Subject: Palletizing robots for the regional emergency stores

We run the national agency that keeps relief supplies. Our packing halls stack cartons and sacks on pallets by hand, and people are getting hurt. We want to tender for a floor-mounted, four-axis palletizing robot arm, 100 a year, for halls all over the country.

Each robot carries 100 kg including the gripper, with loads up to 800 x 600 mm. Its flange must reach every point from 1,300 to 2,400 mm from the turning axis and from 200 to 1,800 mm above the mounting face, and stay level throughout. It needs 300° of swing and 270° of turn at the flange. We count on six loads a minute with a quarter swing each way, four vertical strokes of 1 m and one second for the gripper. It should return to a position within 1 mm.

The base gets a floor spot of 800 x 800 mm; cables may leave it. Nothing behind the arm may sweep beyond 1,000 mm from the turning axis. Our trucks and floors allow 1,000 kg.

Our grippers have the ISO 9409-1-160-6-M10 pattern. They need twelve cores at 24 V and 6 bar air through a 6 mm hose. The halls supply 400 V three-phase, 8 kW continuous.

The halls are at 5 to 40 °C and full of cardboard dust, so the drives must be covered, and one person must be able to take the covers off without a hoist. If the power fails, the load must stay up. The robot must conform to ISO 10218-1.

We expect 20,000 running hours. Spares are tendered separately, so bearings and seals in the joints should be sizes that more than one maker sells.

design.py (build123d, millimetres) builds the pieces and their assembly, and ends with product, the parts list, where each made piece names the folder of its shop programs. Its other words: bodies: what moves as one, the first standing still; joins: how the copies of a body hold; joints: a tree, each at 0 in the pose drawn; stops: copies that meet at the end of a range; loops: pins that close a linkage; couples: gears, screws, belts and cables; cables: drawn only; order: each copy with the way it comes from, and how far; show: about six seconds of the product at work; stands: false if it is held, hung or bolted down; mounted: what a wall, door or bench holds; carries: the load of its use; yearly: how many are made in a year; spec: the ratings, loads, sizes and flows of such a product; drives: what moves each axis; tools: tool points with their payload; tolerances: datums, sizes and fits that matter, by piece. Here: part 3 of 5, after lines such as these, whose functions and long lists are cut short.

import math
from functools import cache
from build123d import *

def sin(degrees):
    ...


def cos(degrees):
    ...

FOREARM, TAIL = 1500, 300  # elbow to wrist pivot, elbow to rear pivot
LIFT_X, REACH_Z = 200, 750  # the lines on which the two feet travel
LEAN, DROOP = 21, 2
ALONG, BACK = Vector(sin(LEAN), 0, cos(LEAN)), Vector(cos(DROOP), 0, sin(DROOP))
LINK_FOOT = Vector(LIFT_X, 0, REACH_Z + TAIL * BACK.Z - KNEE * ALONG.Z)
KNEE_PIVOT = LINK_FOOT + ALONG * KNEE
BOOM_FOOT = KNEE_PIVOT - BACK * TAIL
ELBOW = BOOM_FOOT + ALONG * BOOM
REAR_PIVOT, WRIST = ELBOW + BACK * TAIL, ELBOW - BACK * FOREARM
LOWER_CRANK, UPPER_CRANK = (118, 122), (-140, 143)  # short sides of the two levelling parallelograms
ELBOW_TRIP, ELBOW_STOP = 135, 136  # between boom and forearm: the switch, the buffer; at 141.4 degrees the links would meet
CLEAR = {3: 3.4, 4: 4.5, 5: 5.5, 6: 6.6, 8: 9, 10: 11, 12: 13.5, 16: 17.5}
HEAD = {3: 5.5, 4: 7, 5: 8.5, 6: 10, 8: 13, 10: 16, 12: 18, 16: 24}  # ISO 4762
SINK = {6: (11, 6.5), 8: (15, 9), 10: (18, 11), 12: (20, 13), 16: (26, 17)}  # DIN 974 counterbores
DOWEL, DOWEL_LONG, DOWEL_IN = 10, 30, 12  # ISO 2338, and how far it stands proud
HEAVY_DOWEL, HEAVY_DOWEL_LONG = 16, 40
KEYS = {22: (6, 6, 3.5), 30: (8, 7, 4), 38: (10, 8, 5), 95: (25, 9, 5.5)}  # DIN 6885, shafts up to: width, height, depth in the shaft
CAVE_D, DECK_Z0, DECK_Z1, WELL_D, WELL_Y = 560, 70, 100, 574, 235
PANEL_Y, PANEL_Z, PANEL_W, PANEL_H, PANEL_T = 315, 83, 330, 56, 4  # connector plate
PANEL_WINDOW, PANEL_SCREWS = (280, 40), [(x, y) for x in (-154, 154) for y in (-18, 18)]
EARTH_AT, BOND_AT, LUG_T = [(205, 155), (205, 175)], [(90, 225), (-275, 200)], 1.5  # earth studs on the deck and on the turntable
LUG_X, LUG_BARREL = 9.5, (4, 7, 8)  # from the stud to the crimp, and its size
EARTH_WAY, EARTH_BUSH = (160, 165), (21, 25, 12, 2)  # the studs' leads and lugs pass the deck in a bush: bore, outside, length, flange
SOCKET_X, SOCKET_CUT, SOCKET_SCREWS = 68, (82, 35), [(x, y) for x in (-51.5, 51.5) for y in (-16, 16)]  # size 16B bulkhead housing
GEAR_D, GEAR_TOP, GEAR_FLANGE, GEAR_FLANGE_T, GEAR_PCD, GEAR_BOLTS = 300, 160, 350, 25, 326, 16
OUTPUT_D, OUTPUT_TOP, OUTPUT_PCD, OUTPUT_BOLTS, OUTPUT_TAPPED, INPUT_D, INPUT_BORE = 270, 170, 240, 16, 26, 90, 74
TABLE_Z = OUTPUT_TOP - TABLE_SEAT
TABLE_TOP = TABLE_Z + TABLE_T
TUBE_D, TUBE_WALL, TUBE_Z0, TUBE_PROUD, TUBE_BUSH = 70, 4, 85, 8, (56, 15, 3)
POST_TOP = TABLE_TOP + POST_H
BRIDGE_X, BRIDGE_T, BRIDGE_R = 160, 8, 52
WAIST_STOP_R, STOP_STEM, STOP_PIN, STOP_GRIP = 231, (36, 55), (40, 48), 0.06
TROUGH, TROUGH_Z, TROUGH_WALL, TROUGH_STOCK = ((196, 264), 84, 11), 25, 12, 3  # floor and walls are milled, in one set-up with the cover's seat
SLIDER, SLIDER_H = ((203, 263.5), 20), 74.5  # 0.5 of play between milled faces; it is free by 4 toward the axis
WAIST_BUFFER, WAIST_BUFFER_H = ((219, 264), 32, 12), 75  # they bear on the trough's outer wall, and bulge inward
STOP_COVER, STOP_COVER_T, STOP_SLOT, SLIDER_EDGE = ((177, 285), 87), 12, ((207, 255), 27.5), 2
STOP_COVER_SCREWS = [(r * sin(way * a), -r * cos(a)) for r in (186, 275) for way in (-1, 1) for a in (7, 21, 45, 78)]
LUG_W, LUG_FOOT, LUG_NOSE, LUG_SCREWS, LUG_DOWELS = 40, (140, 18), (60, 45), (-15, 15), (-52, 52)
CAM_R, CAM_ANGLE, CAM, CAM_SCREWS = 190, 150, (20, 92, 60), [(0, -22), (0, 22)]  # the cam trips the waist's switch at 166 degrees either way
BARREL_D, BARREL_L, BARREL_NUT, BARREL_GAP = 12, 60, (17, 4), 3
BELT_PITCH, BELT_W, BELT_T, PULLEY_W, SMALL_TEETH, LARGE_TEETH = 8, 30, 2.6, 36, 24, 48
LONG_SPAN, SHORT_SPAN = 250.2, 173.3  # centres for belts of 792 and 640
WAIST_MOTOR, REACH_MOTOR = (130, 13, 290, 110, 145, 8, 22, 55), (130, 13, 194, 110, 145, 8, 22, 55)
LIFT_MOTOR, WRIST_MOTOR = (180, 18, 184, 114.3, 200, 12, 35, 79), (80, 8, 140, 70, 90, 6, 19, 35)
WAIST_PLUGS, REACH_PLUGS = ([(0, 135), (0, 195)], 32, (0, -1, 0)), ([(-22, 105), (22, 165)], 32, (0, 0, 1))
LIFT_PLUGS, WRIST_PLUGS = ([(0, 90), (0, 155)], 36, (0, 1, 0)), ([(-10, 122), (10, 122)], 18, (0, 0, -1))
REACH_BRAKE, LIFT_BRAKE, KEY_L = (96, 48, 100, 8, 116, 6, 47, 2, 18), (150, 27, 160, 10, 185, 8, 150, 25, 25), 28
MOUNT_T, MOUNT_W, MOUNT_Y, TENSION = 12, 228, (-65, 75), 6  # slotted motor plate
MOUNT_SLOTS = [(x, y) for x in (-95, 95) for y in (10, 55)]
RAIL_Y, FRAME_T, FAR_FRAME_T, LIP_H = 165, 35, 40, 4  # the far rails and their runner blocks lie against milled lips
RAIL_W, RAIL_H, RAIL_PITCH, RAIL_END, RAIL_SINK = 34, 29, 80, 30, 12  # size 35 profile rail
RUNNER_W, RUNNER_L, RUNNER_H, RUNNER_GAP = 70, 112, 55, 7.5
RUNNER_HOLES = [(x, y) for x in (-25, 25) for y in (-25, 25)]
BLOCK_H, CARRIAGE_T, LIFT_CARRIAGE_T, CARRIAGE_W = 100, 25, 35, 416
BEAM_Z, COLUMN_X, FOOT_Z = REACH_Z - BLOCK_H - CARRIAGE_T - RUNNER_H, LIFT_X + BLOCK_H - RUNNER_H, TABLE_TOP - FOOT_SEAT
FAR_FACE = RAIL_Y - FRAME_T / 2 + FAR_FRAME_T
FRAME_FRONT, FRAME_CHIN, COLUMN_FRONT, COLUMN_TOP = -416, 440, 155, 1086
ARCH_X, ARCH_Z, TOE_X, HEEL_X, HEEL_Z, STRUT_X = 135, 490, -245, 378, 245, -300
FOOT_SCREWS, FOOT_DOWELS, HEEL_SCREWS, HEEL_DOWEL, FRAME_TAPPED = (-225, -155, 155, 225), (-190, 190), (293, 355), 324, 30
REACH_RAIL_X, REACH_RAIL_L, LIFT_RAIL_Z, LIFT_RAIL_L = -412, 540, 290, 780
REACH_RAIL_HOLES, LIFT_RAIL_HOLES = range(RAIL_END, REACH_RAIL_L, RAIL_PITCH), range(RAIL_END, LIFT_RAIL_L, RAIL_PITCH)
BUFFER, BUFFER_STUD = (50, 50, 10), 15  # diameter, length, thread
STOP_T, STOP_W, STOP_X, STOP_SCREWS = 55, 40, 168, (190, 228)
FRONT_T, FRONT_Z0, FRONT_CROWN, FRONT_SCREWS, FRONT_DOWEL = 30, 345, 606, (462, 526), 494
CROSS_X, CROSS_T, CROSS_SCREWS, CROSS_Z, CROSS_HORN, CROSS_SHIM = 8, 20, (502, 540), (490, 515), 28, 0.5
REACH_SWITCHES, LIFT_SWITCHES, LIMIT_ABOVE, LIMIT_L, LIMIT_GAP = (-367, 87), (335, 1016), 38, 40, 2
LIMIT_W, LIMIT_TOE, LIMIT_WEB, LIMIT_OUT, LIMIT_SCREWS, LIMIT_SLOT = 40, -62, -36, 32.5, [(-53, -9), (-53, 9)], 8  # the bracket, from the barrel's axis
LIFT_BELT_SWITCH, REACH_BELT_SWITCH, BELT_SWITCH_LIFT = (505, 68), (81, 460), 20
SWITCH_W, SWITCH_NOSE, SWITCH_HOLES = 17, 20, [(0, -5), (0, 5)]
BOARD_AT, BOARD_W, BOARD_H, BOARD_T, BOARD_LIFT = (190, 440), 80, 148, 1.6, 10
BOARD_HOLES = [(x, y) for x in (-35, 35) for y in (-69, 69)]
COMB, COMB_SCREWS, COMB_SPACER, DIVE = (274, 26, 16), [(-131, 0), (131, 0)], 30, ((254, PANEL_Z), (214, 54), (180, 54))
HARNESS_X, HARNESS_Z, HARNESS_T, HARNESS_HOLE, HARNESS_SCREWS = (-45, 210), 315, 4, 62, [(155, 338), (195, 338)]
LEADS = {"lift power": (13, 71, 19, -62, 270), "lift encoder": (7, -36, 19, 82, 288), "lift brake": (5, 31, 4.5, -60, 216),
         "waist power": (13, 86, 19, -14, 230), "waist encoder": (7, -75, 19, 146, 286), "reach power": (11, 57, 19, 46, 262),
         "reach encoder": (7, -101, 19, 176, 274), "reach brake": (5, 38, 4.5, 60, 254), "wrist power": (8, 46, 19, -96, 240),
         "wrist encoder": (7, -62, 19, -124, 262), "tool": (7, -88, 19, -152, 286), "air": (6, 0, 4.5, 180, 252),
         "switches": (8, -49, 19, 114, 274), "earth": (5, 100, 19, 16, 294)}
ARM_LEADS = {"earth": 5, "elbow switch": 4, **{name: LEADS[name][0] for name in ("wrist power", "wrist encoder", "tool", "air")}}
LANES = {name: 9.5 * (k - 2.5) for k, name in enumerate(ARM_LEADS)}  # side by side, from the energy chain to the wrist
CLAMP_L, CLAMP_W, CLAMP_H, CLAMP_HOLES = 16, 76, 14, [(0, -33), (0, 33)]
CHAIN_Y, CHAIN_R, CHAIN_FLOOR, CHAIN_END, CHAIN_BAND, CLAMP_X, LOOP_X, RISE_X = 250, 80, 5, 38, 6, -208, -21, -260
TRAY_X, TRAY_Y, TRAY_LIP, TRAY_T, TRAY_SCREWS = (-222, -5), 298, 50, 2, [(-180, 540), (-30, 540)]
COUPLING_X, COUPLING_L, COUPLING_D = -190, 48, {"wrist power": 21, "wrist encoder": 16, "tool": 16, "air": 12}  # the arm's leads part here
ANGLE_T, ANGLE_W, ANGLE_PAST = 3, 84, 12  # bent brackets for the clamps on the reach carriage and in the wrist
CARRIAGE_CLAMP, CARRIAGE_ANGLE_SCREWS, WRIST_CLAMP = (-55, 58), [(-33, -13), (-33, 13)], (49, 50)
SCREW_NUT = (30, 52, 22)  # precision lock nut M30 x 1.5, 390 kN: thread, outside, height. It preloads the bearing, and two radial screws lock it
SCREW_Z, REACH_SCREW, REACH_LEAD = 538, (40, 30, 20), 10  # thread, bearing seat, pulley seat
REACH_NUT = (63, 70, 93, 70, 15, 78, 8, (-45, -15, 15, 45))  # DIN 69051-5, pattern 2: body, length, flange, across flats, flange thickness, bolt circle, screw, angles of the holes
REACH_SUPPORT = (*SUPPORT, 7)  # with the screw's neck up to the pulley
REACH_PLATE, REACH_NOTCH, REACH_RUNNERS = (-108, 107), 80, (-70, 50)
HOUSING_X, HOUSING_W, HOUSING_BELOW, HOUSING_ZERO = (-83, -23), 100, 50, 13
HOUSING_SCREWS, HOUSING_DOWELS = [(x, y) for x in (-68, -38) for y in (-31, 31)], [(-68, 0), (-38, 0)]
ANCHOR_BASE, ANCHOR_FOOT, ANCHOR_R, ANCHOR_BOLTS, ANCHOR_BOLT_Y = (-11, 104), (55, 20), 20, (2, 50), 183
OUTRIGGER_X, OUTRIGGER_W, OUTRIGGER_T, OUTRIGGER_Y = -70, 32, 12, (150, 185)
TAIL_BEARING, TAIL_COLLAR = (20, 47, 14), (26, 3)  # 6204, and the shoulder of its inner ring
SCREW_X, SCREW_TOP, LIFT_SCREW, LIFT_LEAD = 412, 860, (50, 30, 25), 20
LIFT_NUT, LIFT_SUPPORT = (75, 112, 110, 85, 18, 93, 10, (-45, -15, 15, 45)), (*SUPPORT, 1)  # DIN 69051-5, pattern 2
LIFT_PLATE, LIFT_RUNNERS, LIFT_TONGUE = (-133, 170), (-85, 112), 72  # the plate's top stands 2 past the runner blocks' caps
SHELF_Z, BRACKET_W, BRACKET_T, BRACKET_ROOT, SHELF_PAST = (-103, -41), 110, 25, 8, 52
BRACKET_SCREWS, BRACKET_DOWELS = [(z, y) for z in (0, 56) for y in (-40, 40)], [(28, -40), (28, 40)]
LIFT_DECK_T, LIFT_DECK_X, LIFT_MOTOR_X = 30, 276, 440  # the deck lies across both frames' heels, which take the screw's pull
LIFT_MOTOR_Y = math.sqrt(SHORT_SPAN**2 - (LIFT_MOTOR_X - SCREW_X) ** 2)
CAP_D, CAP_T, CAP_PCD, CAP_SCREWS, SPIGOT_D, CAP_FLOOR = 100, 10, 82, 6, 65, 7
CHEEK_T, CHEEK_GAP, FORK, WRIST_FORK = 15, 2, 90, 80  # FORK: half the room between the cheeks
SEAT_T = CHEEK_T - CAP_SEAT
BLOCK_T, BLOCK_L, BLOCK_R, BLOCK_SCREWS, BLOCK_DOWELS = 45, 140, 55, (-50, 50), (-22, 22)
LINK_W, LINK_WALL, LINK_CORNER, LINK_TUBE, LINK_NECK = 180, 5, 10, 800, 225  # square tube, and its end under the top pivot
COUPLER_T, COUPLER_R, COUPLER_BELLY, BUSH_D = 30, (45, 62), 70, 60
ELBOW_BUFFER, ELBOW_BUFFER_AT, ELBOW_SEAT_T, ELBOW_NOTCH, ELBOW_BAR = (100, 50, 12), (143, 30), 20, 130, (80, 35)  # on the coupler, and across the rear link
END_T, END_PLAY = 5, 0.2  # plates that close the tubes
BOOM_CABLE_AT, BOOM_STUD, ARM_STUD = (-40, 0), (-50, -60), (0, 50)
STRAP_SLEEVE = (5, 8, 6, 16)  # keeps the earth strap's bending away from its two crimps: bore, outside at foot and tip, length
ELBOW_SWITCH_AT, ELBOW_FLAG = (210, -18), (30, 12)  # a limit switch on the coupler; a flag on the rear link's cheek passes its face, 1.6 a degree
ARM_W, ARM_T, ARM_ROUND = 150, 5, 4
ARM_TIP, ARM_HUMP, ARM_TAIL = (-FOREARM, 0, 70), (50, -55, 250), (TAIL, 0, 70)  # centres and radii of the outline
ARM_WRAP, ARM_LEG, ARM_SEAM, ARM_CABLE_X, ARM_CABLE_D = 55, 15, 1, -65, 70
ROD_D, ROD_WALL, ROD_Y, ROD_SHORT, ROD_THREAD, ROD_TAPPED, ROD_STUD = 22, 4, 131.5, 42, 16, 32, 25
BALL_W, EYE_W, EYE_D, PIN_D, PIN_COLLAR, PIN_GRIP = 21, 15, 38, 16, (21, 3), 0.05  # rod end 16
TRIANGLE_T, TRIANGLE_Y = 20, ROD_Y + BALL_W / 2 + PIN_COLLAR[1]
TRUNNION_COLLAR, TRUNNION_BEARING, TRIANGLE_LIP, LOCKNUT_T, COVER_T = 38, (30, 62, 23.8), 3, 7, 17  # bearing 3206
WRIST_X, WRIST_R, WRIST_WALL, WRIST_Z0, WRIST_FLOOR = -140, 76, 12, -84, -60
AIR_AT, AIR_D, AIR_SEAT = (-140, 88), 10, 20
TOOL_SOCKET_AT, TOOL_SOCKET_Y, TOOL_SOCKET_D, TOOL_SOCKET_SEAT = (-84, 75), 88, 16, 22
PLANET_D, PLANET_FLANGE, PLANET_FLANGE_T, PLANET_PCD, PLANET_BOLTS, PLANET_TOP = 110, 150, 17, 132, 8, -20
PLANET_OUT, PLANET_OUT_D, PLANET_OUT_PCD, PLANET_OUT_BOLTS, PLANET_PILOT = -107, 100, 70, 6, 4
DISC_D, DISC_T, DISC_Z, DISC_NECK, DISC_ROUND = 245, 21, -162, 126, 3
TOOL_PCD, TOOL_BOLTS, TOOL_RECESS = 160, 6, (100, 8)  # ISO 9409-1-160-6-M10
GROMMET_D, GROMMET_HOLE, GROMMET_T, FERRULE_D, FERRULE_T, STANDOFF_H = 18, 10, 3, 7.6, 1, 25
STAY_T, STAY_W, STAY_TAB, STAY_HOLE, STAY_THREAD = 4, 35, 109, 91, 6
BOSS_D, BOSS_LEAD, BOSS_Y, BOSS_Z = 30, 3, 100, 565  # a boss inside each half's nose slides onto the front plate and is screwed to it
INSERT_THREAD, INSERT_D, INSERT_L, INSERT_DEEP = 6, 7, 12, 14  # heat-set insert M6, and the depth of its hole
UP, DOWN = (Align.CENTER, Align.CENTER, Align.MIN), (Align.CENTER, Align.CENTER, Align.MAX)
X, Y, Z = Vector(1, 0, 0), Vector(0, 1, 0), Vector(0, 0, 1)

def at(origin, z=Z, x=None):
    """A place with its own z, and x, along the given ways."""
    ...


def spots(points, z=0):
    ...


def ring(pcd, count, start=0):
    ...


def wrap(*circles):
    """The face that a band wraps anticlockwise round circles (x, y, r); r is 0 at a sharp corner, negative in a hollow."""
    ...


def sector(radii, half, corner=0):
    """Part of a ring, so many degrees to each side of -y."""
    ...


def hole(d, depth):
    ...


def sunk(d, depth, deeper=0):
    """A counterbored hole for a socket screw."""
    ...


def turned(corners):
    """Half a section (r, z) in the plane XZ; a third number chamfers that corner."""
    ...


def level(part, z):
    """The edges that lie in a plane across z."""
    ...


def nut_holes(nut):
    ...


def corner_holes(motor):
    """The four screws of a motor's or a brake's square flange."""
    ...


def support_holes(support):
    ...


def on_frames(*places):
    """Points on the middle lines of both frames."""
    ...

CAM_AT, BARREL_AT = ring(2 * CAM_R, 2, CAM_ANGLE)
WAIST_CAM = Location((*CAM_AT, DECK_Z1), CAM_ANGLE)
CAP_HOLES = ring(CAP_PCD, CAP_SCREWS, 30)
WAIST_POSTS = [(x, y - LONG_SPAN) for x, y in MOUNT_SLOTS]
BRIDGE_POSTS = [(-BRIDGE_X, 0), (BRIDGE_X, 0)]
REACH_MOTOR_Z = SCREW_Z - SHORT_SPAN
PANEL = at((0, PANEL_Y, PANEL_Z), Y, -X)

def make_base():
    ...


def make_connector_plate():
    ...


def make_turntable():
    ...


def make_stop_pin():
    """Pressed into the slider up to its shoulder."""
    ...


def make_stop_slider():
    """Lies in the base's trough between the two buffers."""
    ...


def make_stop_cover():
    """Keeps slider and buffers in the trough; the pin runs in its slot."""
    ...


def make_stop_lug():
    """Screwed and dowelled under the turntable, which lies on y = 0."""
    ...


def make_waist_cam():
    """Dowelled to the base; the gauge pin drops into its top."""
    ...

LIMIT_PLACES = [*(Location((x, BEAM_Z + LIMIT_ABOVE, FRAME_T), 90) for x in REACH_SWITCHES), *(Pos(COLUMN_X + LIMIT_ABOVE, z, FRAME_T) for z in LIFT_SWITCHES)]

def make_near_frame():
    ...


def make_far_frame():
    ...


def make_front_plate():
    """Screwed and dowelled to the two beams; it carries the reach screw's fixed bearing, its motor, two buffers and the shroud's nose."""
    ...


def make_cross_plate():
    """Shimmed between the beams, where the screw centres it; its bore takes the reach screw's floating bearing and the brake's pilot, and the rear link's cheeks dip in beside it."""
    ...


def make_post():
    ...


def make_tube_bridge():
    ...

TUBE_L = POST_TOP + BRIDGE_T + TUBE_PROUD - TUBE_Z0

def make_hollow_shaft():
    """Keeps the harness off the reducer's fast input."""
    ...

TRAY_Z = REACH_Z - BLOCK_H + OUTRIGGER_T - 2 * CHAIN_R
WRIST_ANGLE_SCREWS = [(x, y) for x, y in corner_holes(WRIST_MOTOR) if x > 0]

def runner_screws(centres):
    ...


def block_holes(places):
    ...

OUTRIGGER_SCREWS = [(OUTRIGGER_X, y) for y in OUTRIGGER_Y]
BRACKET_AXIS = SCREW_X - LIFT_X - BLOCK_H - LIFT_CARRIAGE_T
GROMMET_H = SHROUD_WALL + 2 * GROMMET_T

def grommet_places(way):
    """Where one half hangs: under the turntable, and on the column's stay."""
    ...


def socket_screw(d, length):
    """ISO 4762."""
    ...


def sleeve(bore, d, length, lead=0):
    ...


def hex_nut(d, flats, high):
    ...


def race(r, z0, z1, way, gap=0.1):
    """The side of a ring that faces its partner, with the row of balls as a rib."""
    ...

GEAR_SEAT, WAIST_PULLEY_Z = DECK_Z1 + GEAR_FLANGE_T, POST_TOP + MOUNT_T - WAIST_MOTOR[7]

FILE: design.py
def make_reducer_case():
    with BuildPart() as p:
        revolve(turned([(GEAR_D / 2, GEAR_TOP, 2), (GEAR_D / 2, GEAR_SEAT), (GEAR_FLANGE / 2, GEAR_SEAT, 1), (GEAR_FLANGE / 2, DECK_Z1), (GEAR_D / 2, DECK_Z1),
                        (GEAR_D / 2, DECK_Z0, 2), *race(OUTPUT_D / 2, DECK_Z0, GEAR_TOP, 1, 0.2)]), Axis.Z)
        with Locations(*spots(ring(GEAR_PCD, GEAR_BOLTS), GEAR_SEAT)):
            hole(CLEAR[12], GEAR_FLANGE_T)
    return p.part


def make_reducer_output():
    with BuildPart() as p:
        revolve(turned([*race(OUTPUT_D / 2, DECK_Z0, GEAR_TOP, -1, 0)[:-1], (OUTPUT_D / 2, OUTPUT_TOP, 0.5), *race(INPUT_D / 2, DECK_Z0, OUTPUT_TOP, 1, 0.2)[::-1]]), Axis.Z)
        with Locations(*spots(ring(OUTPUT_PCD, OUTPUT_BOLTS), OUTPUT_TOP)):
            hole(12, OUTPUT_TAPPED)
    return p.part


def key_sizes(d):
    return KEYS[min(size for size in KEYS if size >= d)]


def key_place(d, z0):
    return Pos(d / 2 - key_sizes(d)[2], 0, z0)


def key(d, z0, length, more=0):
    """A parallel key, DIN 6885, on the +x side of a shaft along z."""
    wide, high, deep = key_sizes(d)
    return Solid.make_box(high + 4 * more, wide + more, length, Plane((d / 2 - deep, -(wide + more) / 2, z0)))


def parallel_key(d):
    wide, high, _ = key_sizes(d)
    with BuildPart() as p:
        Box(high, wide, KEY_L, align=(Align.MIN, Align.CENTER, Align.MIN))
    return p.part


def make_reducer_input():
    top = WAIST_PULLEY_Z + PULLEY_W
    with BuildPart() as p:
        revolve(turned([(0, DECK_Z0), *race(INPUT_D / 2, DECK_Z0, OUTPUT_TOP, -1, 0)[:-1], (INPUT_D / 2, top, 1), (0, top)]), Axis.Z)
        add(key(INPUT_D, WAIST_PULLEY_Z + 4, KEY_L))
        with Locations((0, 0, top)):
            hole(INPUT_BORE, top)
    return p.part


def tip_radius(teeth):
    return teeth * BELT_PITCH / math.pi / 2 - 0.69

def pulley(teeth, bore):
    """HTD 8M with a keyway and a set screw. The two pulleys of a belt have one flange each, on opposite sides, so a motor slides into its belt."""
    r, flange = tip_radius(teeth), (PULLEY_W - BELT_W) / 2 - 1
    with BuildPart() as p:
        with BuildSketch(Plane.XY.offset(flange)):
            Circle(r)
            with PolarLocations(r - 0.8, teeth, 180 / teeth):
                Circle(2.6, mode=Mode.SUBTRACT)
        extrude(amount=PULLEY_W - 2 * flange)
        with Locations((0, 0, PULLEY_W - flange if teeth == SMALL_TEETH else 0)):
            Cylinder(r + 4, flange, align=UP)
        with Locations((0, 0, PULLEY_W)):
            hole(bore, PULLEY_W)
        add(key(bore, 0, PULLEY_W, 0.04), mode=Mode.SUBTRACT)
        with Locations(at((0, r + 1, PULLEY_W / 2), Y)):
            hole(6, r + 1)
    return p.part


def belt(span):
    # the large pulley at the origin, the small one along +x; the belt's teeth are left off
    with BuildPart() as p:
        with BuildSketch(Plane.XY.offset((PULLEY_W - BELT_W) / 2)):
            for more, mode in ((BELT_T, Mode.ADD), (0.02, Mode.SUBTRACT)):
                add(wrap((0, 0, tip_radius(LARGE_TEETH) + more), (span, 0, tip_radius(SMALL_TEETH) + more)), mode=mode)
        extrude(amount=BELT_W)
    return p.part


def plug_ends(motor, plugs):
    """Where the power and the encoder cable leave a motor."""
    places, size, way = plugs
    return [Vector(motor[0] / 2 + size / 2, y, z) + Vector(way) * size for y, z in places]


def armature(motor, gap):
    """The rotor's outline: front journal, magnets, rear journal, disc, encoder stub."""
    journal, core, length = motor[6] / 2 + 3 + gap, 0.27 * motor[0] + gap, motor[2]
    steps = [(journal, -4, 0.12 * length - gap), (core, 0.12 * length - gap, 0.6 * length + gap), (journal, 0.6 * length + gap, 0.72 * length - gap),
             (core, 0.72 * length - gap, 0.76 * length + gap), (journal / 2 + gap / 2, 0.76 * length + gap, 0.9 * length + gap)]
    return [(r, z) for r, *ends in steps for z in ends]


def servo(motor, plugs):
    """Flange on z = 0; windings and encoder above it, with two angled plugs."""
    (wide, flange, length, pilot, pcd, screw, d, _), (places, size, way) = motor, plugs
    with BuildPart() as p:
        with BuildSketch():
            RectangleRounded(wide, wide, wide / 14)
        extrude(amount=flange)
        for z0, z1, less in ((flange, 0.62 * length, 0), (0.62 * length, 0.63 * length, 3), (0.63 * length, 0.97 * length, 0), (0.97 * length, length, 8)):
            with BuildSketch(Plane.XY.offset(z0)):
                Rectangle(wide - less, wide - less)
                RegularPolygon(pcd / 2 - HEAD[screw] / 2 - 2.5 - less / 2, 4, major_radius=False, mode=Mode.INTERSECT)
            extrude(amount=z1 - z0)
        Cylinder(pilot / 2, 4, align=DOWN)
        for (y, z), end in zip(places, plug_ends(motor, plugs)):
            with Locations((wide / 2, y, z)):
                Box(size, 0.9 * size, 0.9 * size, align=(Align.MIN, Align.CENTER, Align.CENTER))
            with Locations(at(end, way)):
                Cylinder(0.36 * size, size, align=DOWN)
        with Locations(*spots(corner_holes(motor), flange)):
            hole(CLEAR[screw], flange)
        revolve(turned([(0, -4), *armature(motor, 0.1), (0, 0.9 * length + 0.1)]), Axis.Z, mode=Mode.SUBTRACT)
    return p.part


def rotor(motor):
    length, d, out = motor[2], motor[6], motor[7]
    with BuildPart() as p:
        revolve(turned([(0, -out), (d / 2, -out, 1), (d / 2, -4), *armature(motor, 0), (0, 0.9 * length)]), Axis.Z)
        add(key(d, 3 - out, min(28, out - 10)))
    return p.part


def rail_section(more=0):
    half = [(RAIL_W / 2, 0), (RAIL_W / 2, 9), (RAIL_W / 2 - 4, 13), (RAIL_W / 2 - 4, 18), (RAIL_W / 2, 22), (RAIL_W / 2, RAIL_H - 3), (RAIL_W / 2 - 3, RAIL_H)]
    half = [(y + more, z + more * (z > 22)) for y, z in half]
    return Plane.YZ * Face(Wire.make_polygon(half + [(-y, z) for y, z in half[::-1]]))


def rail(length, holes):
    with BuildPart() as p:
        extrude(rail_section(), length, dir=X)
        with Locations([(s, 0, RAIL_H) for s in holes]):
            hole(CLEAR[8], RAIL_H)
            hole(14, RAIL_SINK)
    return p.part


def make_runner():
    with BuildPart() as p:
        with Locations((0, 0, RUNNER_GAP)):
            Box(80, RUNNER_W, RUNNER_H - RUNNER_GAP, align=UP)
            Box(RUNNER_L, RUNNER_W - 2, RUNNER_H - RUNNER_GAP - 4, align=UP)  # end caps with wipers
        extrude(rail_section(0.05), RUNNER_L, both=True, mode=Mode.SUBTRACT)
        with Locations(*spots(RUNNER_HOLES, RUNNER_H)):
            hole(8, 12)
    return p.part


def screw_end(support):
    """From the thread's end: the length of the bearing seat, where the pulley starts, and the tip."""
    seat_end = support[1] + SCREW_NUT[2] + 1
    pulley_z = seat_end + support[8]
    return seat_end, pulley_z, pulley_z + PULLEY_W


def pulley_key(sizes, support):
    return sizes[2], 4 - screw_end(support)[2]


def ball_screw(sizes, support, length, brake_key, tail=()):
    """The thread runs up from z = 0, and the pulley's end lies below. The brake's key (shaft, z) lies beyond the tail bearing or, without one, beyond the pulley."""
    (d, journal, stub), (seat_end, pulley_z, tip), (brake_d, brake_z) = sizes, screw_end(support), brake_key
    if tail:
        r, past, end = tail[0] / 2, length + tail[2], brake_z + KEY_L + 4
        collar, short = TAIL_COLLAR[0] / 2, length - TAIL_COLLAR[1]
        top = [(d / 2, short), (collar, short), (collar, length), (r, length), (r, past, 0.5), (brake_d / 2, past), (brake_d / 2, end, 1), (0, end)]
    else:
        top, tip = [(d / 2, length, 2), (0, length)], 4 - brake_z
    with BuildPart() as p:
        revolve(turned([(0, -tip), (stub / 2, -tip, 1), (stub / 2, -pulley_z), (journal / 2 - 1, -pulley_z), (journal / 2 - 1, -seat_end), (journal / 2, -seat_end), (journal / 2, 0), (d / 2, 0), *top]), Axis.Z)
        add([key(*k, KEY_L) for k in (pulley_key(sizes, support), brake_key)], mode=Mode.SUBTRACT)
    return p.part


def brake_key_z(sizes):
    """Where the key starts, from the brake's flange."""
    return 6 - sizes[7]


def brake_rotor(sizes, gap):
    """The outline of a brake's hub and friction disc."""
    z, hub, disc = brake_key_z(sizes), sizes[8] / 2 + 8 + gap, 0.4 * sizes[0] + gap
    return [(hub, z - 2), (hub, z + 4 - gap), (disc, z + 4 - gap), (disc, z + 12 + gap), (hub, z + 12 + gap), (hub, z + KEY_L + 2)]


def brake_plug(sizes):
    return Vector(0, -sizes[0] / 2 - 20, sizes[3] + 8)


def brake(sizes):
    """Spring-applied and enclosed; its flange stands on z = 0, with the pilot below."""
    body, length, wide, thick, _, screw, pilot, pilot_l, _ = sizes
    room = brake_rotor(sizes, 0.1)
    with BuildPart() as p:
        with BuildSketch():
            RectangleRounded(wide, wide, 8)
        extrude(amount=thick)
        revolve(turned([(0, 0), (body / 2, 0), (body / 2, length, 2), (0, length)]), Axis.Z)
        Cylinder(pilot / 2, pilot_l, align=DOWN)
        with Locations(at(brake_plug(sizes), -Y)):
            Cylinder(6, 25, align=DOWN)
        with Locations(*spots(corner_holes(sizes), thick)):
            hole(CLEAR[screw], thick)
        revolve(turned([(0, -pilot_l), (room[0][0], -pilot_l), *room[1:-1], (room[0][0], length - 6), (0, length - 6)]), Axis.Z, mode=Mode.SUBTRACT)
    return p.part


def brake_disc(sizes):
    outline, bore = brake_rotor(sizes, 0), sizes[8]
    with BuildPart() as p:
        revolve(turned([(bore / 2, outline[0][1], 0.5), *outline, (bore / 2, outline[-1][1])]), Axis.Z)
        add(key(bore, outline[0][1], KEY_L + 4, 0.04), mode=Mode.SUBTRACT)
    return p.part


def ball_nut(nut, d):
    """The flange stands on z = 0, the body hangs below."""
    body, length, flange, flats, thick, _, screw, _ = nut
    with BuildPart() as p:
        with BuildSketch():
            Circle(flange / 2)
            Rectangle(flats, flange + 2, mode=Mode.INTERSECT)
        extrude(amount=thick)
        Cylinder(body / 2, length - thick, align=DOWN)
        with Locations((0, 0, thick)):
            hole(d + 0.1, length)
            with Locations(nut_holes(nut)):
                hole(CLEAR[screw], thick)
    return p.part


def support_housing(support):
    """The outer ring of a sealed, double-direction screw-drive bearing; it hangs below z = 0."""
    outside, width, inner = support[:3]
    with BuildPart() as p:
        revolve(turned([(outside / 2, 0, 0.6), (outside / 2, -width, 0.6), *race(inner / 2, -width, 0, 1)]), Axis.Z)
        with Locations(support_holes(support)):
            hole(CLEAR[support[5]], width)
    return p.part


def support_sleeve(support, journal):
    with BuildPart() as p:
        revolve(turned([(journal / 2, 0), (journal / 2, -support[1]), *race(support[2] / 2, -support[1], 0, -1)]), Axis.Z)
    return p.part


def buffer(d, length, stud):
    """Polyurethane between two steel plates, with a threaded stud."""
    with BuildPart() as p:
        revolve(turned([(0, -BUFFER_STUD), (stud / 2, -BUFFER_STUD, 0.6), (stud / 2, 0), (d / 2, 0), (d / 2, length, 2), (0, length)]), Axis.Z)
    return p.part


def make_waist_buffer():
    with BuildPart() as p:
        extrude(sector(*WAIST_BUFFER), WAIST_BUFFER_H)
        chamfer(level(p.part, 0), 3)
    return p.part


def barrel(length):
    """A threaded proximity switch whose face lies on z = 0."""
    with BuildPart() as p:
        revolve(turned([(0, 0), (BARREL_D / 2, 0, 0.6), (BARREL_D / 2, length, 0.6), (0, length)]), Axis.Z)
    return p.part


def make_belt_switch():
    """It looks toward +x; its lead leaves on top."""
    with BuildPart() as p:
        with Locations((-8, 0, 0)):
            Box(SWITCH_NOSE + 8, SWITCH_W, SWITCH_W, align=(Align.MIN, Align.CENTER, Align.MIN))
        with Locations(*spots(SWITCH_HOLES, SWITCH_W)):
            hole(CLEAR[3], SWITCH_W)
    return p.part


def spacer(d, flats, length, stud):
    """A hexagon with a stud below and a thread above."""
    with BuildPart() as p:
        with BuildSketch():
            RegularPolygon(flats / 2, 6, major_radius=False)
        extrude(amount=length)
        Cylinder(d / 2, stud, align=DOWN)
        with Locations((0, 0, length)):
            hole(d, min(length - 2, 14))
    return p.part


def make_grommet():
    """The bush of a two-piece rubber mount; its ring goes on behind the wall."""
    r = GROMMET_HOLE / 2 - 0.1
    with BuildPart() as p:
        revolve(turned([(FERRULE_D / 2, 0), (r, 0), (r, GROMMET_H - GROMMET_T), (GROMMET_D / 2, GROMMET_H - GROMMET_T), (GROMMET_D / 2, GROMMET_H), (FERRULE_D / 2, GROMMET_H)]), Axis.Z)
    return p.part


def make_ferrule():
    """The screw draws this tight; the rubber, drawn as it is squeezed, holds the wall."""
    r, flange = FERRULE_D / 2, GROMMET_D / 2 - 1
    with BuildPart() as p:
        revolve(turned([(3.1, 0), (r, 0), (r, GROMMET_H), (flange, GROMMET_H), (flange, GROMMET_H + FERRULE_T), (3.1, GROMMET_H + FERRULE_T)]), Axis.Z)
    return p.part


def make_grommet_ring():
    with BuildPart() as p:
        Cylinder(GROMMET_D / 2, GROMMET_T, align=UP)
        Hole(GROMMET_HOLE / 2)
    return p.part


def make_cable_grommet():
    r = ARM_CABLE_D / 2
    with BuildPart() as p:
        revolve(turned([(r - 3, -2, 1), (r + 2, -2), (r + 2, 0), (r, 0), (r, ARM_T), (r + 2, ARM_T), (r + 2, ARM_T + 2), (r - 3, ARM_T + 2, 1)]), Axis.Z)
    return p.part


def in_bundle(name):
    _, _, r, angle, _ = LEADS[name]
    return r * cos(angle), r * sin(angle)


def gripping_grommet(d, wall, ways):
    """Split, with a way (diameter, x, y) that grips each lead."""
    r = d / 2
    with BuildPart() as p:
        revolve(turned([(0, -2), (r + 2, -2), (r + 2, 0), (r + 0.2, 0), (r + 0.2, wall), (r + 2, wall), (r + 2, wall + 6, 2), (0, wall + 6)]), Axis.Z)
        for size, x, y in ways:
            with Locations((x, y, wall + 6)):
                hole(size, wall + 8)
    return p.part


def make_harness_grommet():
    return gripping_grommet(HARNESS_HOLE, HARNESS_T, [(LEADS[name][0], in_bundle(name)[0], -in_bundle(name)[1]) for name in LEADS])


def make_arm_grommet():
    return gripping_grommet(ARM_CABLE_D, ARM_T, [(ARM_LEADS[name], 0, LANES[name]) for name in COUPLING_D])


def make_shaft_bush():
    """Lines a mouth of the hollow shaft."""
    (bore, long, flange), r = TUBE_BUSH, TUBE_D / 2
    with BuildPart() as p:
        revolve(turned([(bore / 2, -long, 1), (r - TUBE_WALL, -long, 1), (r - TUBE_WALL, 0), (r, 0), (r, flange), (bore / 2, flange)]), Axis.Z)
        fillet(ShapeList(level(p.part, flange)).filter_by(GeomType.CIRCLE).sort_by(SortBy.RADIUS)[0], flange + 1)
    return p.part


def make_earth_bush():
    bore, d, long, flange = EARTH_BUSH
    with BuildPart() as p:
        revolve(turned([(bore / 2, -long), (d / 2, -long, 1), (d / 2, 0), (d / 2 + 2, 0), (d / 2 + 2, flange), (bore / 2, flange, 1)]), Axis.Z)
    return p.part


def make_base_clamp():
    """A split bar that grips every lead behind its socket."""
    with BuildPart() as p:
        Box(*COMB, align=UP)
        for d, x, *_ in LEADS.values():
            with Locations((x, 0, COMB[2])):
                hole(d, COMB[2])
        with Locations(*spots(COMB_SCREWS, COMB[2])):
            hole(CLEAR[6], COMB[2])
    return p.part


def make_earth_lug():
    with BuildPart() as p:
        with BuildSketch():
            Circle(8)
            Circle(4.2, mode=Mode.SUBTRACT)
        extrude(amount=LUG_T)
        with Locations((LUG_X, 0)):
            Box(*LUG_BARREL, align=UP)
    return p.part


def make_strap_sleeve():
    bore, foot, tip, long = STRAP_SLEEVE
    x, y, z = LUG_BARREL
    with BuildPart() as p:
        with Locations((0, 0, z / 2)):
            Box(x + 1.6, y + 1.6, z / 2 + 2, align=UP)
        revolve(turned([(0, z + 2), (foot / 2, z + 2), (tip / 2, z + long), (0, z + long)]), Axis.Z)
        Box(*LUG_BARREL, align=UP, mode=Mode.SUBTRACT)
        with Locations((0, 0, z + long)):
            hole(bore, long)
    return p.part


def make_insert():
    with BuildPart() as p:
        Cylinder(INSERT_D / 2, INSERT_L, align=DOWN)
        hole(INSERT_THREAD, INSERT_L)
    return p.part


def make_cable_clamp():
    """A split block that grips the arm's leads, which run along x."""
    with BuildPart() as p:
        Box(CLAMP_L, CLAMP_W, CLAMP_H, align=UP)
        for name, d in ARM_LEADS.items():
            with Locations(at((CLAMP_L / 2, LANES[name], CLAMP_H / 2), X)):
                hole(d, CLAMP_L)
        with Locations(*spots(CLAMP_HOLES, CLAMP_H)):
            hole(CLEAR[4], CLAMP_H)
    return p.part


def make_chain_end():
    """The energy chain's end link; its floor lies under a cable clamp, and the chain leaves toward -x."""
    with BuildPart() as p:
        with Locations((CLAMP_L / 2, 0)):
            Box(CHAIN_END + CLAMP_L / 2, CLAMP_W, CHAIN_FLOOR, align=(Align.MAX, Align.CENTER, Align.MAX))
        with Locations((-CHAIN_END, 0)), Locations(CLAMP_HOLES):
            Box(CHAIN_END - CLAMP_L / 2 - 2, CHAIN_BAND, CLAMP_H + CHAIN_FLOOR, align=(Align.MIN, Align.CENTER, Align.MIN))
        with Locations(CLAMP_HOLES):
            hole(CLEAR[4], CHAIN_FLOOR)
    return p.part


def coupling(name):
    bore, r = LEADS[name][0] / 2, COUPLING_D[name] / 2
    with BuildPart() as p:
        revolve(turned([(bore, 0), (r, 0, 2), (r, COUPLING_L, 2), (bore, COUPLING_L)]), Axis.Z)
    return p.part


def make_tool_socket():
    """M12 panel socket with a thread M16 x 1.5."""
    with BuildPart() as p:
        with BuildSketch():
            RegularPolygon(9, 6, major_radius=False)
        extrude(amount=7)
        Cylinder(7.5, 16, align=UP)
        Cylinder(TOOL_SOCKET_D / 2, 10, align=DOWN)
        with Locations((0, 0, 16)):
            hole(11, 8)
    return p.part


def make_socket():
    """Size 16B bulkhead housing with its insert."""
    with BuildPart() as p:
        with BuildSketch():
            RectangleRounded(113, 43, 4)
        extrude(amount=4)
        with BuildSketch(Plane.XY.offset(4)):
            RectangleRounded(93, 43, 5)
        extrude(amount=24)
        with BuildSketch():
            RectangleRounded(79, 32, 3)
        extrude(amount=-PANEL_T - 4)
        with BuildSketch(Plane.XY.offset(28)):
            RectangleRounded(86, 36, 3)
        extrude(amount=-14, mode=Mode.SUBTRACT)
        with Locations(*spots(SOCKET_SCREWS, 4)):
            hole(CLEAR[4], 4)
    return p.part


def make_air_fitting():
    """Push-in bulkhead union for a hose of 6, thread M10 x 1."""
    with BuildPart() as p:
        with BuildSketch():
            RegularPolygon(7, 6, major_radius=False)
        extrude(amount=5)
        Cylinder(6, 14, align=UP)
        Cylinder(AIR_D / 2, 10, align=DOWN)
        with Locations((0, 0, 14)):
            hole(LEADS["air"][0], 9)
            hole(4, 24)
    return p.part


def make_rod_stud():
    with BuildPart() as p:
        revolve(turned([(0, -2 * ROD_STUD), (ROD_THREAD / 2, -2 * ROD_STUD, 0.6), (ROD_THREAD / 2, 0), (0, 0)]), Axis.Z)
    return p.part


def make_rod_end():
    """Its eye lies about z, its thread M16 along +x."""
    with BuildPart() as p:
        Cylinder(EYE_D / 2, EYE_W)
        with Locations(at((16, 0, 0), X)):
            Cylinder(ROD_THREAD / 2, 50, align=UP)
        Sphere(14.33, mode=Mode.SUBTRACT)
    return p.part


def make_rod_ball():
    with BuildPart() as p:
        Sphere(14.28)
        Box(40, 40, BALL_W, mode=Mode.INTERSECT)
        Cylinder(PIN_D / 2, 40, mode=Mode.SUBTRACT)
    return p.part


PLANET_FOOT = WRIST_Z0 - PLANET_FLANGE_T
PLANET_RACE = (PLANET_OUT_D / 2 - 4, PLANET_FOOT, PLANET_TOP - WRIST_MOTOR[7] - 4)


def make_planetary_case():
    """With the motor's adapter above, and a crossed-roller bearing and lip seal at the output."""
    with BuildPart() as p:
        revolve(turned([*race(*PLANET_RACE, 1), (15.05, PLANET_RACE[2]), *race(15, PLANET_RACE[2], PLANET_TOP - 4.5, 1)[1:], (WRIST_MOTOR[3] / 2 + 0.02, PLANET_TOP - 4.5),
                        (WRIST_MOTOR[3] / 2 + 0.02, PLANET_TOP), (PLANET_D / 2, PLANET_TOP, 1), (PLANET_D / 2, WRIST_Z0), (PLANET_FLANGE / 2, WRIST_Z0), (PLANET_FLANGE / 2, PLANET_FOOT, 4)]), Axis.Z)
        with Locations(at((0, 0, PLANET_FOOT), -Z)), Locations(ring(PLANET_PCD, PLANET_BOLTS, 22.5)):
            sunk(6, PLANET_FLANGE_T)
        with Locations(*spots(corner_holes(WRIST_MOTOR), PLANET_TOP)):
            hole(6, 15)
    return p.part


def make_planetary_output():
    with BuildPart() as p:
        revolve(turned([(0, PLANET_OUT), (PLANET_OUT_D / 2, PLANET_OUT, 0.5), (PLANET_OUT_D / 2, PLANET_FOOT - 0.5), (PLANET_RACE[0] - 0.05, PLANET_FOOT - 0.5),
                        *race(*PLANET_RACE, -1)[1:-1], (PLANET_RACE[0] - 0.05, PLANET_RACE[2] - 0.5), (0, PLANET_RACE[2] - 0.5)]), Axis.Z)
        with Locations(at((0, 0, PLANET_OUT), -Z)), Locations(ring(PLANET_OUT_PCD, PLANET_OUT_BOLTS)):
            hole(8, 16)
    return p.part


def make_planetary_input():
    top, low = PLANET_TOP - 5, PLANET_RACE[2]
    with BuildPart() as p:
        revolve(turned([(0, low), *race(15, low, PLANET_TOP - 4.5, -1)[:-1], (14.95, top), (WRIST_MOTOR[6] / 2, top), (WRIST_MOTOR[6] / 2, low + 3), (0, low + 3)]), Axis.Z)
        add(key(WRIST_MOTOR[6], low + 3, top - low, 0.04), mode=Mode.SUBTRACT)
    return p.part


# ================================================================ Places

def on(place, points, z=0, way=1):
    """Places at the points of a plane; way -1 turns them over."""
    return [place * at((x, y, z), Z * way) for x, y in points]


def across(point, y, x=X):
    """On a pivot's axis, facing out on that side."""
    return at(point + Y * y, Y * math.copysign(1, y), x)


def crank(point, arm):
    return point + Vector(arm[0], 0, arm[1])


SIDES = (-1, 1)
WORLD = Location()
FRAMES = [at((0, y, 0), -Y) for y in (FRAME_T / 2 - RAIL_Y, FAR_FACE)]
FRONT = at((FRAME_FRONT, 0, 0), -X, -Y)
REACH_RAILS = [Pos(REACH_RAIL_X, way * RAIL_Y, BEAM_Z) for way in SIDES]
LIFT_RAILS = [at((COLUMN_X, way * RAIL_Y, LIFT_RAIL_Z), X, Z) for way in SIDES]
REACH_CARRIAGE, LIFT_CARRIAGE = Pos(BOOM_FOOT.X, 0, BEAM_Z + RUNNER_H), at((LIFT_X + BLOCK_H, 0, LINK_FOOT.Z), X, Z)
POSTS, DECK, DECK_TOP = Pos(0, 0, POST_TOP), Pos(0, 0, HEEL_Z), HEEL_Z + LIFT_DECK_T
WAIST_MOUNT = Pos(0, -LONG_SPAN, POST_TOP)
REACH_MOUNT = at((FRAME_FRONT - FRONT_T - MOUNT_T, 0, REACH_MOTOR_Z), X, Y)
HAND = Pos(WRIST + X * WRIST_X)
MOTORS = {"Waist": (WAIST_MOTOR, WAIST_PLUGS, WAIST_MOUNT * at((0, 0, MOUNT_T), Z, -X)), "Reach": (REACH_MOTOR, REACH_PLUGS, at((FRAME_FRONT - FRONT_T, 0, REACH_MOTOR_Z), X, Z)),
          "Lift": (LIFT_MOTOR, LIFT_PLUGS, at((LIFT_MOTOR_X, LIFT_MOTOR_Y, DECK_TOP), Z, Y)), "Wrist": (WRIST_MOTOR, WRIST_PLUGS, HAND * Pos(0, 0, PLANET_TOP))}
REACH_SHAFT, LIFT_SHAFT = at((FRAME_FRONT - REACH_SUPPORT[6] + REACH_SUPPORT[1], 0, SCREW_Z), X, Z), Pos(SCREW_X, 0, DECK_TOP - LIFT_SUPPORT[6] + LIFT_SUPPORT[1])
REACH_THREAD, LIFT_THREAD = CROSS_X - TAIL_BEARING[2] / 2 - REACH_SHAFT.position.X, SCREW_TOP - LIFT_SHAFT.position.Z
HOUSING, BRACKET = at((BOOM_FOOT.X + HOUSING_X[0], 0, SCREW_Z), -X, -Y), Pos(LIFT_X + BLOCK_H + LIFT_CARRIAGE_T, 0, LINK_FOOT.Z)
LIFT_NUT_AT = BRACKET * Pos(BRACKET_AXIS, 0, SHELF_Z[1])
SMALL_PULLEYS = {n: (MOTORS[n][2] * Pos(0, 0, -MOTORS[n][0][7]), MOTORS[n][0][6]) for n in ("Waist", "Reach", "Lift")}
LARGE_PULLEYS = {"Waist": (Pos(0, 0, WAIST_PULLEY_Z), INPUT_D), "Reach": (REACH_SHAFT * Pos(0, 0, -screw_end(REACH_SUPPORT)[2]), REACH_SCREW[2]),
                 "Lift": (LIFT_SHAFT * Pos(0, 0, -screw_end(LIFT_SUPPORT)[2]), LIFT_SCREW[2])}
BRAKES = {"Reach": (REACH_BRAKE, at((CROSS_X + CROSS_T / 2, 0, SCREW_Z), X, Z)), "Lift": (LIFT_BRAKE, at((SCREW_X, 0, TABLE_Z), -Z))}
REACH_BRAKE_KEY = (REACH_BRAKE[8], CROSS_X + CROSS_T / 2 + brake_key_z(REACH_BRAKE) - REACH_SHAFT.position.X)
LIFT_BRAKE_KEY = (LIFT_BRAKE[8], TABLE_Z - brake_key_z(LIFT_BRAKE) - KEY_L - LIFT_SHAFT.position.Z)
BELT_SWITCHES = [at((*LIFT_BELT_SWITCH, TABLE_TOP + BELT_SWITCH_LIFT), Z, -X), FRONT * at((*REACH_BELT_SWITCH, FRONT_T + BELT_SWITCH_LIFT), Z, -X)]
BARREL = Pos(*BARREL_AT, DECK_Z1 + CAM[2] + BARREL_GAP)
BASE_CLAMP = at((0, PANEL_Y - COMB_SPACER, PANEL_Z), -Y)
BOARD = FRAMES[0] * Pos(*BOARD_AT, FRAME_T + BOARD_LIFT)
ANGLES = [REACH_CARRIAGE * Pos(0, 0, CARRIAGE_T), MOTORS["Wrist"][2] * Pos(0, 0, WRIST_MOTOR[1])]
# at the energy chain's two ends, under the boom, and in the wrist
CLAMPS = [at((CLAMP_X, CHAIN_Y, TRAY_Z + CHAIN_FLOOR), Z, -X), REACH_CARRIAGE * at((OUTRIGGER_X, CHAIN_Y, CARRIAGE_T + OUTRIGGER_T + CHAIN_FLOOR), Z, -X),
          ANGLES[0] * at((CARRIAGE_CLAMP[0], 0, CARRIAGE_CLAMP[1]), -X, Z), ANGLES[1] * at((WRIST_CLAMP[0], 0, WRIST_CLAMP[1]), X, -Z)]
COUPLINGS = {name: at((COUPLING_X, CHAIN_Y - LANES[name], LEADS[name][4]), X) for name in COUPLING_D}
STOPS = [Pos(0, way * RAIL_Y, COLUMN_TOP) for way in SIDES]
GROMMETS = grommet_places(-1) + grommet_places(1)
BOSSES = [at((FRAME_FRONT - FRONT_T, way * BOSS_Y, BOSS_Z), X, Y * way) for way in SIDES]
ARM, COUPLER = at(ELBOW, -Y, BACK), at(BOOM_FOOT, -Y, BACK)
END_PLATES = [at(point, ALONG, Y.cross(ALONG)) for point in (BOOM_FOOT + ALONG * LINK_NECK, *(top - ALONG * (LINK_NECK + END_T) for top in (ELBOW, REAR_PIVOT)))]
# the limit switches' brackets and barrels: both ends of reach and lift, then the elbow
LIMIT_BRACKETS = [*(FRAMES[0] * place for place in LIMIT_PLACES), COUPLER * Pos(*ELBOW_SWITCH_AT, COUPLER_T / 2)]
LIMITS = [*(bracket * Pos(0, 0, (RUNNER_W - FRAME_T) / 2 + LIMIT_GAP) for bracket in LIMIT_BRACKETS[:4]), COUPLER * at((*ELBOW_SWITCH_AT, FORK - ELBOW_FLAG[1] - LIMIT_GAP), -Z)]
ELBOW_FLAG_AT = at(KNEE_PIVOT, -Y, ALONG) * Rot(0, 0, -ELBOW_TRIP) * Pos(ELBOW_SWITCH_AT[0] - TAIL, ELBOW_SWITCH_AT[1], FORK)
ELBOW_STOP_AT = at(KNEE_PIVOT, -Y, ALONG) * Rot(0, 0, -ELBOW_STOP) * at((ELBOW_BUFFER_AT[0] - TAIL, ELBOW_BUFFER_AT[1] + ELBOW_BUFFER[1], 0), Y)
ARM_GROMMETS = [END_PLATES[0] * Pos(*BOOM_CABLE_AT), ARM * at((ARM_CABLE_X, -ARM_TIP[2], 0), Y)]
EARTHS = [*(at((*stud, DECK_Z1), Z, -X) for stud in EARTH_AT), *spots(BOND_AT, TABLE_TOP), END_PLATES[0] * at((*BOOM_STUD, 0), -Z, -X),
          END_PLATES[1] * Pos(*BOOM_STUD, END_T), ARM * at((ARM_STUD[0], -ARM_TIP[2], ARM_STUD[1]), -Y, -X)]  # the strap's crimps: behind the boom's stud, ahead of the forearm's
TRIANGLE, ANCHOR = across(ELBOW, -TRIANGLE_Y), across(BOOM_FOOT, -TRIANGLE_Y)
YOKE = at(crank(WRIST, UPPER_CRANK), Z.rotate(Axis.Y, -DROOP), BACK)
EYES = [(crank(BOOM_FOOT, LOWER_CRANK), ALONG), (crank(ELBOW, LOWER_CRANK), -ALONG), (crank(ELBOW, UPPER_CRANK), -BACK)]
ROD_ENDS = [across(point, -ROD_Y, way) for point, way in EYES]
ROD_NUTS = [at(point - Y * ROD_Y + way * ROD_SHORT, -way, way.cross(Y)) for point, way in EYES]
# pivot: its centre, half the fork, the body of the fork, the body of the bearings
PIVOTS = {"boom foot": (BOOM_FOOT, FORK, "boom", "reach carriage"), "link foot": (LINK_FOOT, FORK, "rear link", "lift carriage"),
          "knee": (KNEE_PIVOT, FORK, "rear link", "coupler"), "rear pivot": (REAR_PIVOT, FORK, "rear link", "forearm"),
          "wrist pivot": (WRIST, WRIST_FORK, "wrist", "forearm"), "elbow": (ELBOW, FORK, "boom", "forearm")}
PIVOT_ENDS = [(point, way, fork, X if body == "wrist" else ALONG) for point, fork, body, _ in PIVOTS.values() for way in (1, -1)]

CAPS = [across(point, way * (fork + SEAT_T), x) for point, way, fork, x in PIVOT_ENDS]
SEALS = [across(point, way * (fork - CHEEK_GAP)) for point, way, fork, _ in PIVOT_ENDS]
BLOCKS = [across(point, way * (FORK - CHEEK_GAP), x * -way) for point, x in ((BOOM_FOOT, X), (LINK_FOOT, Z)) for way in (1, -1)]


def shaft_place(pivot):
    point, _, body, _ = PIVOTS[pivot]
    return at(point, Y, X if body == "wrist" else ALONG)


def belt_place(name):
    large, small = LARGE_PULLEYS[name][0], SMALL_PULLEYS[name][0]
    return at(large.position, Plane(large).z_dir, (small.position - large.position).normalized())


def ring_screws(place, pcd, count, z, start=0, way=1):
    return on(place, ring(pcd, count, start), z, way)


# name: thread, length, places. Class 10.9, torqued, and set with medium threadlocker; so are the nuts, set screws and yoke pins
SCREWS = {
    "Reducer screw": (12, 50, ring_screws(WORLD, GEAR_PCD, GEAR_BOLTS, GEAR_SEAT)),
    "Output screw": (12, 45, ring_screws(WORLD, OUTPUT_PCD, OUTPUT_BOLTS, TABLE_TOP)),
    "Stop cover screw": (10, 30, spots(STOP_COVER_SCREWS, DECK_Z1 + STOP_COVER_T)),
    "Lug screw": (16, 50, spots([(x, WAIST_STOP_R) for x in LUG_SCREWS], TABLE_TOP)),
    "Cam screw": (8, 70, on(WAIST_CAM, CAM_SCREWS, CAM[2] - SINK[8][1])),
    "Frame screw": (16, 50, on(WORLD, on_frames(*FOOT_SCREWS), TABLE_Z, -1)),
    "Front plate screw": (16, 55, on(FRONT, [(y, z) for z, y in on_frames(*FRONT_SCREWS)], FRONT_T)),
    "Base clamp screw": (6, 25, on(BASE_CLAMP, COMB_SCREWS, COMB[2])),
    "Earth stud screw": (8, 12, [stud * Pos(0, 0, LUG_T) for stud in EARTHS]),
    "Panel screw": (5, 12, on(PANEL, PANEL_SCREWS, PANEL_T)),
    "Socket screw": (4, 8, [p for x in (-SOCKET_X, SOCKET_X) for p in on(PANEL * Pos(x, 0), SOCKET_SCREWS, PANEL_T + 4)]),
    "Bridge screw": (12, 100, on(POSTS, BRIDGE_POSTS, BRIDGE_T)),
    "Waist mount screw": (12, 100, on(POSTS, WAIST_POSTS, MOUNT_T + 2.5)),
    "Reach mount screw": (12, 30, on(REACH_MOUNT, MOUNT_SLOTS, -2.5, -1)),
    "Deck screw": (16, 90, on(DECK, on_frames(*HEEL_SCREWS), LIFT_DECK_T - SINK[16][1])),
    "Motor screw": (8, 25, [p for n in ("Waist", "Reach") for p in on(MOTORS[n][2], corner_holes(MOTORS[n][0]), MOTORS[n][0][1])]),
    "Lift motor screw": (12, 65, on(MOTORS["Lift"][2], corner_holes(LIFT_MOTOR), LIFT_MOTOR[1])),
    "Wrist motor screw": (6, 20, [ANGLES[1] * Pos(x, y, ANGLE_T * ((x, y) in WRIST_ANGLE_SCREWS)) for x, y in corner_holes(WRIST_MOTOR)]),
    "Rail screw": (8, 30, [p for rails, holes in ((REACH_RAILS, REACH_RAIL_HOLES), (LIFT_RAILS, LIFT_RAIL_HOLES)) for r in rails for p in on(r, [(s, 0) for s in holes], RAIL_H - RAIL_SINK)]),
    "Runner screw": (8, 25, [p for c, centres in ((REACH_CARRIAGE, REACH_RUNNERS), (LIFT_CARRIAGE, LIFT_RUNNERS)) for p in on(c, runner_screws(centres), CARRIAGE_T - SINK[8][1])]),
    "Block screw": (12, 30, on(REACH_CARRIAGE, block_holes(BLOCK_SCREWS), SINK[12][1], -1) + on(LIFT_CARRIAGE, block_holes(BLOCK_SCREWS), CARRIAGE_T - SINK[12][1])),
    "Housing screw": (10, 30, on(REACH_CARRIAGE, HOUSING_SCREWS, CARRIAGE_T - SINK[10][1])),
    "Bracket screw": (12, 45, on(LIFT_CARRIAGE, BRACKET_SCREWS, LIFT_CARRIAGE_T + BRACKET_T)),
    "Anchor screw": (12, 40, on(REACH_CARRIAGE, [(x, -ANCHOR_BOLT_Y) for x in ANCHOR_BOLTS], CARRIAGE_T + ANCHOR_FOOT[1])),
    "Nut screw": (REACH_NUT[6], 30, on(HOUSING, nut_holes(REACH_NUT), REACH_NUT[4])),
    "Lift nut screw": (LIFT_NUT[6], 35, on(LIFT_NUT_AT, nut_holes(LIFT_NUT), LIFT_NUT[4])),
    **{f"{axis} brake screw": (sizes[5], 25, on(place, corner_holes(sizes), sizes[3])) for axis, (sizes, place) in BRAKES.items()},
    "Reach support screw": (8, 50, on(REACH_SHAFT, support_holes(REACH_SUPPORT))),
    "Lift support screw": (8, 50, on(LIFT_SHAFT, support_holes(LIFT_SUPPORT))),
    "Cross plate screw": (8, 40, [across(Vector(CROSS_X, 0, z), way * (RAIL_Y + FRAME_T / 2 - SINK[8][1])) for way in SIDES for z in CROSS_SCREWS]),
    "Stop screw": (16, 80, [p for stop in STOPS for p in on(stop, [(x, 0) for x in STOP_SCREWS], STOP_T + STAY_T)]),
    "Switch screw": (3, 25, [p for switch in BELT_SWITCHES for p in on(switch, SWITCH_HOLES, SWITCH_W)]),
    "Board screw": (3, 6, on(BOARD, BOARD_HOLES, BOARD_T)),
    "Switch bracket screw": (5, 10, [p for bracket in LIMIT_BRACKETS for p in on(bracket, LIMIT_SCREWS, ANGLE_T + 1)]),
    "Tray screw": (6, 12, [across(Vector(x, 0, z), FAR_FACE + sheet) for points, sheet in ((TRAY_SCREWS, TRAY_T), (HARNESS_SCREWS, HARNESS_T)) for x, z in points]),
    "Outrigger screw": (5, 20, on(REACH_CARRIAGE, OUTRIGGER_SCREWS, CARRIAGE_T + OUTRIGGER_T)),
    "Carriage bracket screw": (5, 12, on(ANGLES[0], CARRIAGE_ANGLE_SCREWS, ANGLE_T)),
    "Clamp screw": (4, 25, [p for clamp in CLAMPS for p in on(clamp, CLAMP_HOLES, CLAMP_H)]),
    "Cap screw": (6, 16, [p for c in CAPS for p in on(c, CAP_HOLES, CAP_T - SINK[6][1])]),
    "Cover screw": (6, 20, on(TRIANGLE, CAP_HOLES, TRIANGLE_T + COVER_T - SINK[6][1])),
    "Planetary screw": (6, 20, ring_screws(HAND, PLANET_PCD, PLANET_BOLTS, PLANET_FOOT + SINK[6][1], 22.5, -1)),
    "Flange screw": (8, 35, ring_screws(HAND, PLANET_OUT_PCD, PLANET_OUT_BOLTS, DISC_Z + TOOL_RECESS[1] + 25, way=-1)),
    # these two kinds are tightened to 3 N m, and dry, since threadlocker cracks ABS
    "Shroud screw": (6, 20, [g * Pos(0, 0, GROMMET_H + FERRULE_T) for g in GROMMETS]),
    "Boss screw": (INSERT_THREAD, 40, [boss * Pos(0, 0, FRONT_T) for boss in BOSSES]),  # reached through the links' slot
}
# blocks on the reach carriage, anchor, nut housing; blocks on the lift carriage, nut bracket; lift deck, front plate, waist cam
DOWELS = [*on(REACH_CARRIAGE, block_holes(BLOCK_DOWELS) + [(x, -TRIANGLE_Y - TRIANGLE_T / 2) for x in ANCHOR_BOLTS], CARRIAGE_T + DOWEL_IN - DOWEL_LONG),
          *on(REACH_CARRIAGE, HOUSING_DOWELS, -DOWEL_IN), *on(LIFT_CARRIAGE, block_holes(BLOCK_DOWELS), -DOWEL_IN),
          *on(LIFT_CARRIAGE, BRACKET_DOWELS, LIFT_CARRIAGE_T - DOWEL_LONG / 2), *on(DECK, on_frames(HEEL_DOWEL), -DOWEL_IN),
          *on(FRONT, [(y, z) for z, y in on_frames(FRONT_DOWEL)], -DOWEL_IN), WAIST_CAM * Pos(0, 0, DOWEL_IN - DOWEL_LONG)]
# frames, stop lug
HEAVY_DOWELS = spots(on_frames(*FOOT_DOWELS), FOOT_Z - HEAVY_DOWEL_LONG / 2) + spots([(x, WAIST_STOP_R) for x in LUG_DOWELS], TABLE_Z - LUG_FOOT[1])


def each(piece, places):
    return [place * piece for place in places]


def screws(name):
    d, length, places = SCREWS[name]
    return each(socket_screw(d, length), places)


def cheeks(piece, point, way):
    return each(piece, [across(point, side * FORK, way) for side in SIDES])


if __name__ == "__main__":
    assembly = Compound(children=[
        WORLD * make_base(),  # Base-1
        PANEL * make_connector_plate(),  # Connector plate-1
        PANEL * Pos(-SOCKET_X, 0, PANEL_T) * make_socket(),  # Power socket-1
        PANEL * Pos(SOCKET_X, 0, PANEL_T) * make_socket(),  # Signal socket-1
        *each(make_air_fitting(), [PANEL * Pos(0, 0, PANEL_T), at(crank(WRIST, AIR_AT) + Y * (WRIST_R - 1), Y)]),  # Air fitting
        PANEL * at((0, 0, 0), -Z) * hex_nut(AIR_D, 16, 5),  # Air nut-1
        *each(make_earth_lug(), EARTHS),  # Earth lug
        *each(make_strap_sleeve(), [lug * Pos(LUG_X, 0) for lug in EARTHS[5:]]),  # Strap sleeve
        Pos(*EARTH_WAY, DECK_Z1) * make_earth_bush(),  # Earth bush-1
        *each(spacer(6, 10, COMB_SPACER, 6), on(BASE_CLAMP, COMB_SCREWS, -COMB_SPACER)),  # Clamp spacer
        BASE_CLAMP * make_base_clamp(),  # Base clamp-1
        WORLD * make_reducer_case(),  # Waist reducer case-1
        WORLD * make_reducer_output(),  # Waist reducer output-1
        WORLD * make_reducer_input(),  # Waist reducer input-1
        Pos(0, 0, TROUGH_Z) * make_stop_slider(),  # Stop slider-1
        Pos(0, -WAIST_STOP_R, TROUGH_Z + SLIDER_H) * make_stop_pin(),  # Stop pin-1
        *each(make_waist_buffer(), [Location((0, 0, TROUGH_Z), way * (SLIDER[1] + WAIST_BUFFER[1])) for way in SIDES]),  # Waist buffer
        Pos(0, 0, DECK_Z1) * make_stop_cover(),  # Stop cover-1
        at((0, WAIST_STOP_R + LUG_W / 2, TABLE_Z), -Y) * make_stop_lug(),  # Stop lug-1
        WAIST_CAM * make_waist_cam(),  # Waist cam-1
        BARREL * barrel(BARREL_L),  # Waist switch-1
        Pos(*BARREL_AT, TABLE_TOP) * hex_nut(BARREL_D, *BARREL_NUT),  # Waist switch nut-1
        Pos(0, 0, TABLE_Z) * make_turntable(),  # Turntable-1
        FRAMES[0] * make_near_frame(),  # Near frame-1
        FRAMES[1] * make_far_frame(),  # Far frame-1
        FRONT * make_front_plate(),  # Front plate-1
        at((CROSS_X - CROSS_T / 2, 0, 0), X, Y) * make_cross_plate(),  # Cross plate-1
        *each(sleeve(8.1, 14, CROSS_SHIM), [across(Vector(CROSS_X, 0, z), way * (RAIL_Y - FRAME_T / 2 - CROSS_SHIM)) for way in SIDES for z in CROSS_SCREWS]),  # Cross shim
        *each(make_post(), spots(BRIDGE_POSTS + WAIST_POSTS, TABLE_TOP)),  # Post
        POSTS * make_tube_bridge(),  # Tube bridge-1
        Pos(0, 0, TUBE_Z0) * make_hollow_shaft(),  # Hollow shaft-1
        *each(make_shaft_bush(), [at((0, 0, TUBE_Z0), -Z), Pos(0, 0, TUBE_Z0 + TUBE_L)]),  # Shaft bush
